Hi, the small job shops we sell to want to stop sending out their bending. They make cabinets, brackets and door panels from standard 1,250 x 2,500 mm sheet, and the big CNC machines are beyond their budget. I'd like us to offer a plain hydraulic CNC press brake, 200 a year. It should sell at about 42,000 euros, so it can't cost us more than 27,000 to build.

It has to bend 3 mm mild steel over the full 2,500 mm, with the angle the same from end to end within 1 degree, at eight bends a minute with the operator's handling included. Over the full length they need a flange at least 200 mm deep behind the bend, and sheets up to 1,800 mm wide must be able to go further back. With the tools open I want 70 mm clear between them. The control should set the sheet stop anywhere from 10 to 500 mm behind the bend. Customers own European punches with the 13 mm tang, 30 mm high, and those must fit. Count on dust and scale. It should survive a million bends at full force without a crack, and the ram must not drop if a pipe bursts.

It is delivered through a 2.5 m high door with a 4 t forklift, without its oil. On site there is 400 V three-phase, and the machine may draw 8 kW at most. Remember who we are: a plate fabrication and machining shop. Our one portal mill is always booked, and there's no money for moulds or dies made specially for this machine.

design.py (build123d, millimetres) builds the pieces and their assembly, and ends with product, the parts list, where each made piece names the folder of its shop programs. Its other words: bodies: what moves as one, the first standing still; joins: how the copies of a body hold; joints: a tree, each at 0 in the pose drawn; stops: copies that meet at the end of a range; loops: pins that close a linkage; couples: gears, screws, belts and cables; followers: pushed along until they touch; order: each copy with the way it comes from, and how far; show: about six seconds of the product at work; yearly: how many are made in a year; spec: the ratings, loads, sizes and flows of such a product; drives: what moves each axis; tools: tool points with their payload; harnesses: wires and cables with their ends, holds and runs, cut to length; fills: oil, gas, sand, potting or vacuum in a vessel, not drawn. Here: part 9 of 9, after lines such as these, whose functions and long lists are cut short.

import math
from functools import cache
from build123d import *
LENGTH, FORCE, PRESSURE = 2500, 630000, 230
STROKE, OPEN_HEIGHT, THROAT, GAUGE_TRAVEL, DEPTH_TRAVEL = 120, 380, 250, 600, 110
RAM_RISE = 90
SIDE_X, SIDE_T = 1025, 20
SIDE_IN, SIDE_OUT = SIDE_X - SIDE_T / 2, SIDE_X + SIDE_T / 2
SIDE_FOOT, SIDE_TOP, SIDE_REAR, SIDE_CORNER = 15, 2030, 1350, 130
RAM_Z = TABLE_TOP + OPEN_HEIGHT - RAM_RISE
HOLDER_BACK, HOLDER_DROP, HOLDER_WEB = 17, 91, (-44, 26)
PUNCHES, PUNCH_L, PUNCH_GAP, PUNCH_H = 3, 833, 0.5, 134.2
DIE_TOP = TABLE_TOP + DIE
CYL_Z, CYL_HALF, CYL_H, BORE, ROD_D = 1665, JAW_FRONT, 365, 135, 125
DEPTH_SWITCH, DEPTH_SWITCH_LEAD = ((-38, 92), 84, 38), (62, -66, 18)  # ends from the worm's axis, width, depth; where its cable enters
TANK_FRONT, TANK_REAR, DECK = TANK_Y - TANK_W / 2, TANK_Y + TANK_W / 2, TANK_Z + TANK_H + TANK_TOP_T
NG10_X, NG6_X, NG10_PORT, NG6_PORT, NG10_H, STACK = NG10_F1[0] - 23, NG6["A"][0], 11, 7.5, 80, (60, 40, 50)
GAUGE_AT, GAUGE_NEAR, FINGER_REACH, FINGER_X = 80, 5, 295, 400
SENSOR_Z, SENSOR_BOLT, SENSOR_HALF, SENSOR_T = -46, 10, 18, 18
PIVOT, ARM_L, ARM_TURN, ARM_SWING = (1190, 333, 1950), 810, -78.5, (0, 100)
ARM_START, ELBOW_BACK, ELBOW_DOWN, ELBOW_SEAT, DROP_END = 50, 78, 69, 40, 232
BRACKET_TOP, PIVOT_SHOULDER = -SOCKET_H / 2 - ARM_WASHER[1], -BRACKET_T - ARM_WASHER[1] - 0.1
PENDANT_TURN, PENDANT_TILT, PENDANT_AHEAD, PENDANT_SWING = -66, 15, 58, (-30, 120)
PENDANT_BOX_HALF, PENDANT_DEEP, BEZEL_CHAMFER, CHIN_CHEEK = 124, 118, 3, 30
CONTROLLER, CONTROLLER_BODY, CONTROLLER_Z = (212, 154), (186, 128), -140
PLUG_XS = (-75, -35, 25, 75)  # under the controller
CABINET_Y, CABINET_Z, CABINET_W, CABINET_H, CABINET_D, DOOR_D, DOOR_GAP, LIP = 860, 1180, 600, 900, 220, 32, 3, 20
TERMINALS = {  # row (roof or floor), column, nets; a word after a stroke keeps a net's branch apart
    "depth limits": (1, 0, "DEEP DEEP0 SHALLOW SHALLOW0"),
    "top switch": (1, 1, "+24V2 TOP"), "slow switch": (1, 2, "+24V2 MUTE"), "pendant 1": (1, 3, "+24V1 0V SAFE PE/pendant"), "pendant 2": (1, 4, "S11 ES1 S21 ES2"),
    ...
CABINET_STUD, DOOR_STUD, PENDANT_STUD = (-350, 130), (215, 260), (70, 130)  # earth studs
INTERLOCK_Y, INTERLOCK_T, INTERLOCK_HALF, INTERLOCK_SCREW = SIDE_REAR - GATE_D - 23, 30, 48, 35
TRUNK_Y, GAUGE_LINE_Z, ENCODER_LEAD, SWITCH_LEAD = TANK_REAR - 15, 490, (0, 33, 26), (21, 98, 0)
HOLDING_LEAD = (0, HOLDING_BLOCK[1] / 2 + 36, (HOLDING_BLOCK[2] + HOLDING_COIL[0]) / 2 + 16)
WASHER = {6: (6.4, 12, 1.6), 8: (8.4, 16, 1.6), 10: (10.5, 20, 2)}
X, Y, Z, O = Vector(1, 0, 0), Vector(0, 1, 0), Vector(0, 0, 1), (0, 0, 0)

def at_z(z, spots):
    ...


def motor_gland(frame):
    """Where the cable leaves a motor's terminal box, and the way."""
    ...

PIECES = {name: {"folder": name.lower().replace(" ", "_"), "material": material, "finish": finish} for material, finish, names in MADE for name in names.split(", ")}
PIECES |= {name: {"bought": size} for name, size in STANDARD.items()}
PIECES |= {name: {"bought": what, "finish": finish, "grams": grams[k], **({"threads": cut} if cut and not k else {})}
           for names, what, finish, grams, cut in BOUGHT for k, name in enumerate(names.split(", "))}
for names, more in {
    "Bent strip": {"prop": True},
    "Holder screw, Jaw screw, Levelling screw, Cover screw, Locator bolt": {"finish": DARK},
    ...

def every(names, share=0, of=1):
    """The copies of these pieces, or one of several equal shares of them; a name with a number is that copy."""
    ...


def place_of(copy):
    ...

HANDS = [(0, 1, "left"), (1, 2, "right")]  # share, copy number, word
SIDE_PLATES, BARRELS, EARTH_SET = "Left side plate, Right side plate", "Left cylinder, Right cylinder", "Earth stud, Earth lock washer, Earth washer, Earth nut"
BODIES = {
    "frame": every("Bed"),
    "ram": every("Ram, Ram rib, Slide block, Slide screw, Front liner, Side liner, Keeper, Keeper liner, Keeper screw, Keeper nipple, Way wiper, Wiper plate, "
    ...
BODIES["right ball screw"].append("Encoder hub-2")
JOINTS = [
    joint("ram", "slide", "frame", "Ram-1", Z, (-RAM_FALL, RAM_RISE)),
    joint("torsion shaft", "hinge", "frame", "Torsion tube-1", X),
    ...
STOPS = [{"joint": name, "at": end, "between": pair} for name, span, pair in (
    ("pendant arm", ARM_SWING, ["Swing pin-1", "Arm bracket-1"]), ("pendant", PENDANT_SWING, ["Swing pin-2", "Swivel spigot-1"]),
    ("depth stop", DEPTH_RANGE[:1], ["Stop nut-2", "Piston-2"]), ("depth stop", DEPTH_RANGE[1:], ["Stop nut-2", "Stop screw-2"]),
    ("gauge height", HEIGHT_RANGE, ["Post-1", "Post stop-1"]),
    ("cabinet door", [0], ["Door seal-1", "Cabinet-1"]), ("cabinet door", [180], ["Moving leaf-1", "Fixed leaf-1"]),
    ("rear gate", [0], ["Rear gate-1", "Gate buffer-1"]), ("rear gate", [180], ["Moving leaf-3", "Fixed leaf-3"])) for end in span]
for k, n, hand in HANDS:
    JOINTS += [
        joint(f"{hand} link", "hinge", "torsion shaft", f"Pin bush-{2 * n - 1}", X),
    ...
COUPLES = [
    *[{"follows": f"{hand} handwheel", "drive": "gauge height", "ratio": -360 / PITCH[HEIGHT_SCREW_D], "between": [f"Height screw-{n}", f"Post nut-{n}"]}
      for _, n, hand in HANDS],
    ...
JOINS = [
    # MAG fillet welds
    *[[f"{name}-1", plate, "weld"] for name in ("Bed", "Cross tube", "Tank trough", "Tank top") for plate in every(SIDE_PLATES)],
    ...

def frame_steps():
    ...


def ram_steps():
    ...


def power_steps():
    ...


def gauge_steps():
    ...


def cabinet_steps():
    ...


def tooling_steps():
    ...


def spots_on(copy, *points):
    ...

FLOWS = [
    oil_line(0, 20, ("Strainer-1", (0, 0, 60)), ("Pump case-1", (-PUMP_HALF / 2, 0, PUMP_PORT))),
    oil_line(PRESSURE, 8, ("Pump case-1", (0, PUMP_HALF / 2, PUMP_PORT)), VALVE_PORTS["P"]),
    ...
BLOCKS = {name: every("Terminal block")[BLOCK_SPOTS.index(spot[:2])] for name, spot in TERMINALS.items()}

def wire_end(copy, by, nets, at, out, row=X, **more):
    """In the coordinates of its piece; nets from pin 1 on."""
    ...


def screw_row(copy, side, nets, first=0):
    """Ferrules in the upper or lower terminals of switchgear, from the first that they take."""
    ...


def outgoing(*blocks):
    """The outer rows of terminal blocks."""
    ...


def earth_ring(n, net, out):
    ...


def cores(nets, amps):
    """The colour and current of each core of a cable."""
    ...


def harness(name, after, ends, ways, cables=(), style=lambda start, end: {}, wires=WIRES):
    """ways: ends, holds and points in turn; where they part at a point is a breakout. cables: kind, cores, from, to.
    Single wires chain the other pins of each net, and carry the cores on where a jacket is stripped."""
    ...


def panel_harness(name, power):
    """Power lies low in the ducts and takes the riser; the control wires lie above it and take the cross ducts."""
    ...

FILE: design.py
def field_harness(name, after, lines):
    """lines: {terminal block: (cable, amps, the copy that it serves, where it enters that copy, the way out, holds and points on its way)}."""
    ends = outgoing(*lines) | {key: wire_end(copy, "lead", TERMINALS[key][2], at, out, Plane(O, z_dir=out).x_dir) for key, (_, _, copy, at, out, _) in lines.items()}
    return harness(name, after, ends, [[f"{key} block", f"{key} gland", *line[-1], key] for key, line in lines.items()],
                   [(kind, cores(ends[key]["nets"], amps), f"{key} block", key) for key, (kind, amps, *_) in lines.items()],
                   lambda start, end: {"cover": "ties"} if end.startswith("trunk") else {})


def pendant_harness():
    """Four torsion cables in a sleeve, which twist along the axes of both swivels; their jackets end inside the cabinet and the pendant."""
    blocks = outgoing(*[name for name in TERMINALS if name.startswith(("pendant", "counters"))])
    carried = [net for key, end in blocks.items() if key.startswith("pendant") for net in end["nets"]]
    plugs = {name: wire_end("Controller-1", f"pluggable 3.81 {len(nets.split())}", nets, (x, 36, -CONTROLLER_BODY[1] / 2), -Z) for x, (name, nets) in zip(PLUG_XS, [
        ("supply", "+24V1 0V"), ("inputs", "DOWN UP TOP MUTE NEAR FAR ON MODE"), ("outputs", "SAFE PRESS LIFT FALL SLOW FWD REV DEEP SHALLOW"),
        ("counters", TERMINALS["counters"][2])])}
    buttons = {copy.lower(): wire_end(copy, "ferrule", nets, (0, 0, -48), -Z, pitch=4.5) for copy, nets in [
        ("Power lamp-1", "+24V1 0V"), ("Key switch-1", "+24V1 ON"), ("Key switch-2", "+24V1 MODE"), ("Start button-1", "S33 START"), ("Stop button-1", "S11 ST1 S21 ST2"),
        ("Emergency stop-1", "ST1 ES1 ST2 ES2")]}
    fan = spots_on("Pendant bezel-1", *[(0, PENDANT_DEEP - 28, z) for z in (-190, -215, -240)])
    strips = {"cabinet strip": {"by": "strip", "nets": carried, "at": Vector(spots_on("Pendant gland-1", (0, 0, -14))[0]), "along": Z},
              "pendant strip": {"by": "strip", "nets": carried, "at": Vector(fan[0]), "along": -place_of("Pendant bezel-1").z_dir, "body": "pendant"}}
    trunk = ["cabinet strip", "pendant 4 gland", "arm feed",
             *spots_on("Arm pivot-1", (0, 0, PIVOT_SHOULDER - 20), (-6, 0, 15)), *spots_on("Arm knuckle-1", (6, 0, 9), (ARM_START, 0, 20), (ARM_L / 2, 0, -10)),
             *spots_on("Arm elbow-1", (-ELBOW_BACK, 0, -4), (-ELBOW_SEAT, 0, -5), (-4, 0, -ELBOW_SEAT), (0, 0, -ELBOW_DOWN)),
             *spots_on("Swivel spigot-1", (0, 0, 60), (0, 0, -40)), *spots_on("Pendant bezel-1", (0, PENDANT_AHEAD + 5, 0)), "pendant", "pendant strip"]
    ways = [*[[key, *trunk] for key in blocks], *[["pendant strip", *spots_on("Pendant bezel-1", (0.6 * x, 75, -262)), key] for key, x in zip(plugs, PLUG_XS)],
            *[["pendant strip", *fan[1:], key] for key in buttons], ["pendant strip", *spots_on("Pendant bezel-1", (45, PENDANT_DEEP - 15, -205)), "earth"]]
    cables = [(4, 0.75, cores(carried[:4], 2)), (10, 0.25, cores(carried[4:14], 0.2)), (10, 0.25, cores(carried[14:], 0.2))]
    return harness("Pendant", "Spigot screw-1", blocks | strips | plugs | buttons | {"earth": earth_ring(3, "PE/pendant", -Y)}, ways,
                   [*[(f"{count}x{size} robot cable", own, *strips) for count, size, own in cables],
                    ("4x0.25 screened robot cable", cores(plugs["counters"]["nets"], 0.1), "counters block", "counters")],
                   lambda start, end: {"cover": "grey sleeve"} if end in ("pendant 4 gland", "arm feed", "pendant") else {},
                   {net: (f"{size} mm2 {colour} flex", amps) for _, size, own in cables for net, (colour, amps) in own.items()})


def supply_harnesses():
    """The mains lead, and the earth wires of frame, cabinet and door."""
    mains = {"by": "open", "nets": TERMINALS["mains"][2].split(), "at": spots_on("Mains gland-1", (0, 0, 180))[0], "out": Z}
    frame = wire_end("Frame earth bolt-1", "ring M8", "PE/frame", (0, 0, -WASHER[8][2]), Y, Z)
    door = spots_on("Cabinet-1", (CABINET_W / 2 - 25, CABINET_STUD[0] + 150, 150), (CABINET_W / 2 - 60, CABINET_STUD[0] + 190, CABINET_D - 10))
    return [harness("Mains", "Isolator handle-1", outgoing("mains") | {"mains": mains}, [["mains block", "mains gland", "mains"]],
                    [("4x4 cable", cores(mains["nets"], 14), "mains block", "mains")]),
            harness("Frame earth", "Frame earth bolt-1", {"block": screw_row(BLOCKS["earth 2"], -1, "PE/frame"), "frame": frame}, [["block", "earth 2 gland", "frame"]]),
            harness("Cabinet earth", "Earth nut-1", {"block": screw_row(BLOCKS["earth 3"], -1, "PE"), "stud": earth_ring(1, "PE", -Y)},
                    [["block", *spots_on("Cabinet-1", (CABINET_W / 2 - 45, CABINET_STUD[0] - 55, 95)), "stud"]]),
            harness("Door earth", "Leaf screw-1", {"stud": earth_ring(1, "PE/door", Y), "door": earth_ring(2, "PE/door", -Y)}, [["stud", *door, "door"]])]


def through_bush(n, rise):
    """From the cabinet's side into the machine."""
    return spots_on(f"Cable bush-{n}", (0, -1.5 * rise, 72), (0, -rise, 70), O, (0, 0, -SIDE_T))


TRUNK = ["riser", *through_bush(1, 60)[1:], "trunk 1"]
TO_VALVES = [*TRUNK, "trunk 2", "trunk 3", "valves", *spots_on("Manifold-1", (-2, 200, 16), (-5, 175, 60), (-5, 175, 100))]
TO_LEFT, TO_GAUGE = TRUNK + [f"trunk {k}" for k in range(2, 7)], [*through_bush(2, -75), "gauge 1"]
HARNESSES = [
    panel_harness("Panel power", True),
    panel_harness("Panel control", False),
    field_harness("Roof", "Interlock screw-1", {
        "pump motor": ("4x2.5 cable", 11, "Pump motor case-1", *motor_gland(132), [*TRUNK, "trunk 2", "trunk 3"]),
        "depth motor": ("4x1.5 cable", 0.6, "Depth motor case-1", *motor_gland(63), [*TRUNK, "depth 1", "depth 2"]),
        "press valve": ("2x0.75 red cable", 1.5, "Main valve-1", (NG10_X, 84, 89), Y, TO_VALVES),
        "lift valve": ("2x0.75 red cable", 1.5, "Main valve-1", (NG10_X, -56, 89), Y, TO_VALVES + spots_on("Main valve-1", (-8, 130, 85), (-10, 50, 92))),
        "approach valve": ("2x0.75 red cable", 1.3, "Approach valve-1", (NG6_X - 38, 70, STACK[2] / 2), Y, TO_VALVES),
        "left holding valve": ("2x0.75 red cable", 0.6, "Holding valve-1", HOLDING_LEAD, Y,
                               [*TO_LEFT, "encoder 1", "encoder 2", (-965, TANK_FRONT - 40, DECK + 5), "left holding 1", "left holding 2"]),
        "right holding valve": ("2x0.75 red cable", 0.6, "Holding valve-2", HOLDING_LEAD, Y,
                                [*TRUNK, "depth 1", "depth 2", (740, TANK_FRONT - 30, DECK + 5), "tank front", "right holding 1", "right holding 2"]),
        "depth encoder": ("4x0.5 screened cable", 0.1, "Encoder case-1", ENCODER_LEAD, Y,
                          [*TO_LEFT, "encoder 1", "encoder 2", "encoder 3", (-SIDE_X, 260, SIDE_TOP + 25)]),
        "interlock": ("4x0.5 cable", 0.1, "Gate interlock-1", (INTERLOCK_T / 2, 0, INTERLOCK_HALF), Z,
                      [*TO_LEFT, (50 - SIDE_IN, TANK_REAR + 50, DECK + 5), "gate 1", "gate 2", "gate 3"])}),
    field_harness("Limit switches", "Interlock screw-1", {
        "depth limits": ("4x0.5 cable", 0.2, "Depth switch case-1", DEPTH_SWITCH_LEAD, -Y, ["switches 1", "limits 1", "limits 2", "limits 3"]),
        "top switch": ("2x0.75 cable", 0.1, "Limit switch-2", SWITCH_LEAD, Y, ["switches 1", "switches 2"]),
        "slow switch": ("2x0.75 cable", 0.1, "Limit switch-1", SWITCH_LEAD, Y, ["switches 1", "switches 2", "switches 3"])}),
    field_harness("Gauge signals", "Interlock screw-1", {
        "gauge encoder": ("4x0.5 screened cable", 0.1, "Encoder case-2", ENCODER_LEAD, Y, [*TO_GAUGE, "gauge 2"]),
        "near sensor": ("3x0.75 cable", 0.1, "Gauge sensor-1", (0, SENSOR_HALF, SENSOR_T / 2), Y, [*TO_GAUGE, "gauge 2"]),
        "far sensor": ("3x0.75 cable", 0.1, "Gauge sensor-2", (0, -SENSOR_HALF, SENSOR_T / 2), -Y,
                       TO_GAUGE + spots_on("Gauge sensor-2", *at_z(SENSOR_T / 2, [(-42, -185), (0, -135)])))}),
    field_harness("Gauge motor", "Interlock screw-1", {
        "gauge motor": ("4x1.5 screened cable", 1.5, "Gauge motor case-1", *motor_gland(80), ["gauge feed", *through_bush(3, 75)[1:]])}),
    pendant_harness(),
    *supply_harnesses(),
]

product = {
    "name": "Hydraulic torsion-bar press brake, 630 kN x 2500 mm",
    "yearly": 200,
    "pieces": PIECES,
    "bodies": BODIES,
    "joins": JOINS,
    "joints": JOINTS,
    "stops": STOPS,
    "loops": [{"between": [f"{hand} link", "ram"], "at": place_of(f"Pin bush-{2 * n}").origin, "axis": X} for _, n, hand in HANDS],
    "couples": COUPLES,
    "followers": [{"joint": name, "between": [f"Switch plunger-{n}", f"Dog-{n}"], "toward": -1} for n, name in ((1, "slow switch"), (2, "top switch"))],
    "drives": [
        {"joint": "ram", "by": ["Right cylinder-1", "Piston-2"], "rated": FORCE, "peak": round(PRESSURE / 10 * math.pi * BORE**2 / 2), "speed": 66, "brake": True},
        {"joint": "back gauge", "by": ["Gauge motor case-1", "Gauge motor shaft-1"], "rated": 3800, "peak": 5700, "speed": 120, "brake": False},
        {"joint": "depth stop", "by": ["Depth motor case-1", "Depth motor shaft-1"], "rated": 9500, "peak": 19000, "speed": 1.2, "brake": True},
        {"joint": "pump", "by": ["Pump motor case-1", "Pump motor shaft-1"], "rated": 36, "peak": 80, "speed": 8700, "brake": False},
    ],
    "tools": [{"on": "Punch-2", "at": (0, 0, RAM_Z - HOLDER_DROP - PUNCH_H), "payload_kg": 100},
              {"on": "Finger-2", "at": (FINGER_X, GAUGE_AT, DIE_TOP + 5), "payload_kg": 10}],
    "fills": [{"in": "Tank trough-1", "of": "mineral oil", "litres": 170}],
    "order": frame_steps() + ram_steps() + power_steps() + gauge_steps() + cabinet_steps() + tooling_steps(),
    "harnesses": HARNESSES,
    "show": [
        {"move": {"ram": RAM_RISE, "pump": 1080}, "seconds": 1.1},
        {"move": {"back gauge": 300, "depth stop": 2, "pendant": 35, "pump": 2520}, "seconds": 1.6},
        {"move": {"back gauge": 0, "depth stop": 0, "pendant": 0, "pump": 3960}, "seconds": 1.6},
        {"move": {"ram": 12, "pump": 5040}, "seconds": 1},
        {"move": {"ram": 0, "pump": 6120}, "seconds": 1.1},
    ],
    "spec": {
        "size": [None, None, 2200],
        "grams": 3600000,
        "volts": 400, "watts": 6200,
        "mates": [["Punch-2", "Euro punch"], ["Holder-6", "Euro clamp"], ["Table-1", "T-slot 12"], ["Gauge beam-1", "T-slot 12"],
                  ["Manifold-1", "NG10 subplate"], ["Manifold-1", "NG6 subplate"], ["Rail bar-2", "rail bed 25"], ["Nut housing-2", "nut housing 25"]],
        "work": [{"drive": "ram", "by": "fluid", "out": "ram", "travel": STROKE, "newtons": FORCE, "rated": FORCE},
                 {"drive": "back gauge", "by": "motor", "out": "back gauge", "travel": GAUGE_TRAVEL, "newtons": 1000, "rated": 3800}],
        "loads": [{"in": barrel, "bar": PRESSURE} for barrel in every(BARRELS)],
        "flows": FLOWS,
    },
}
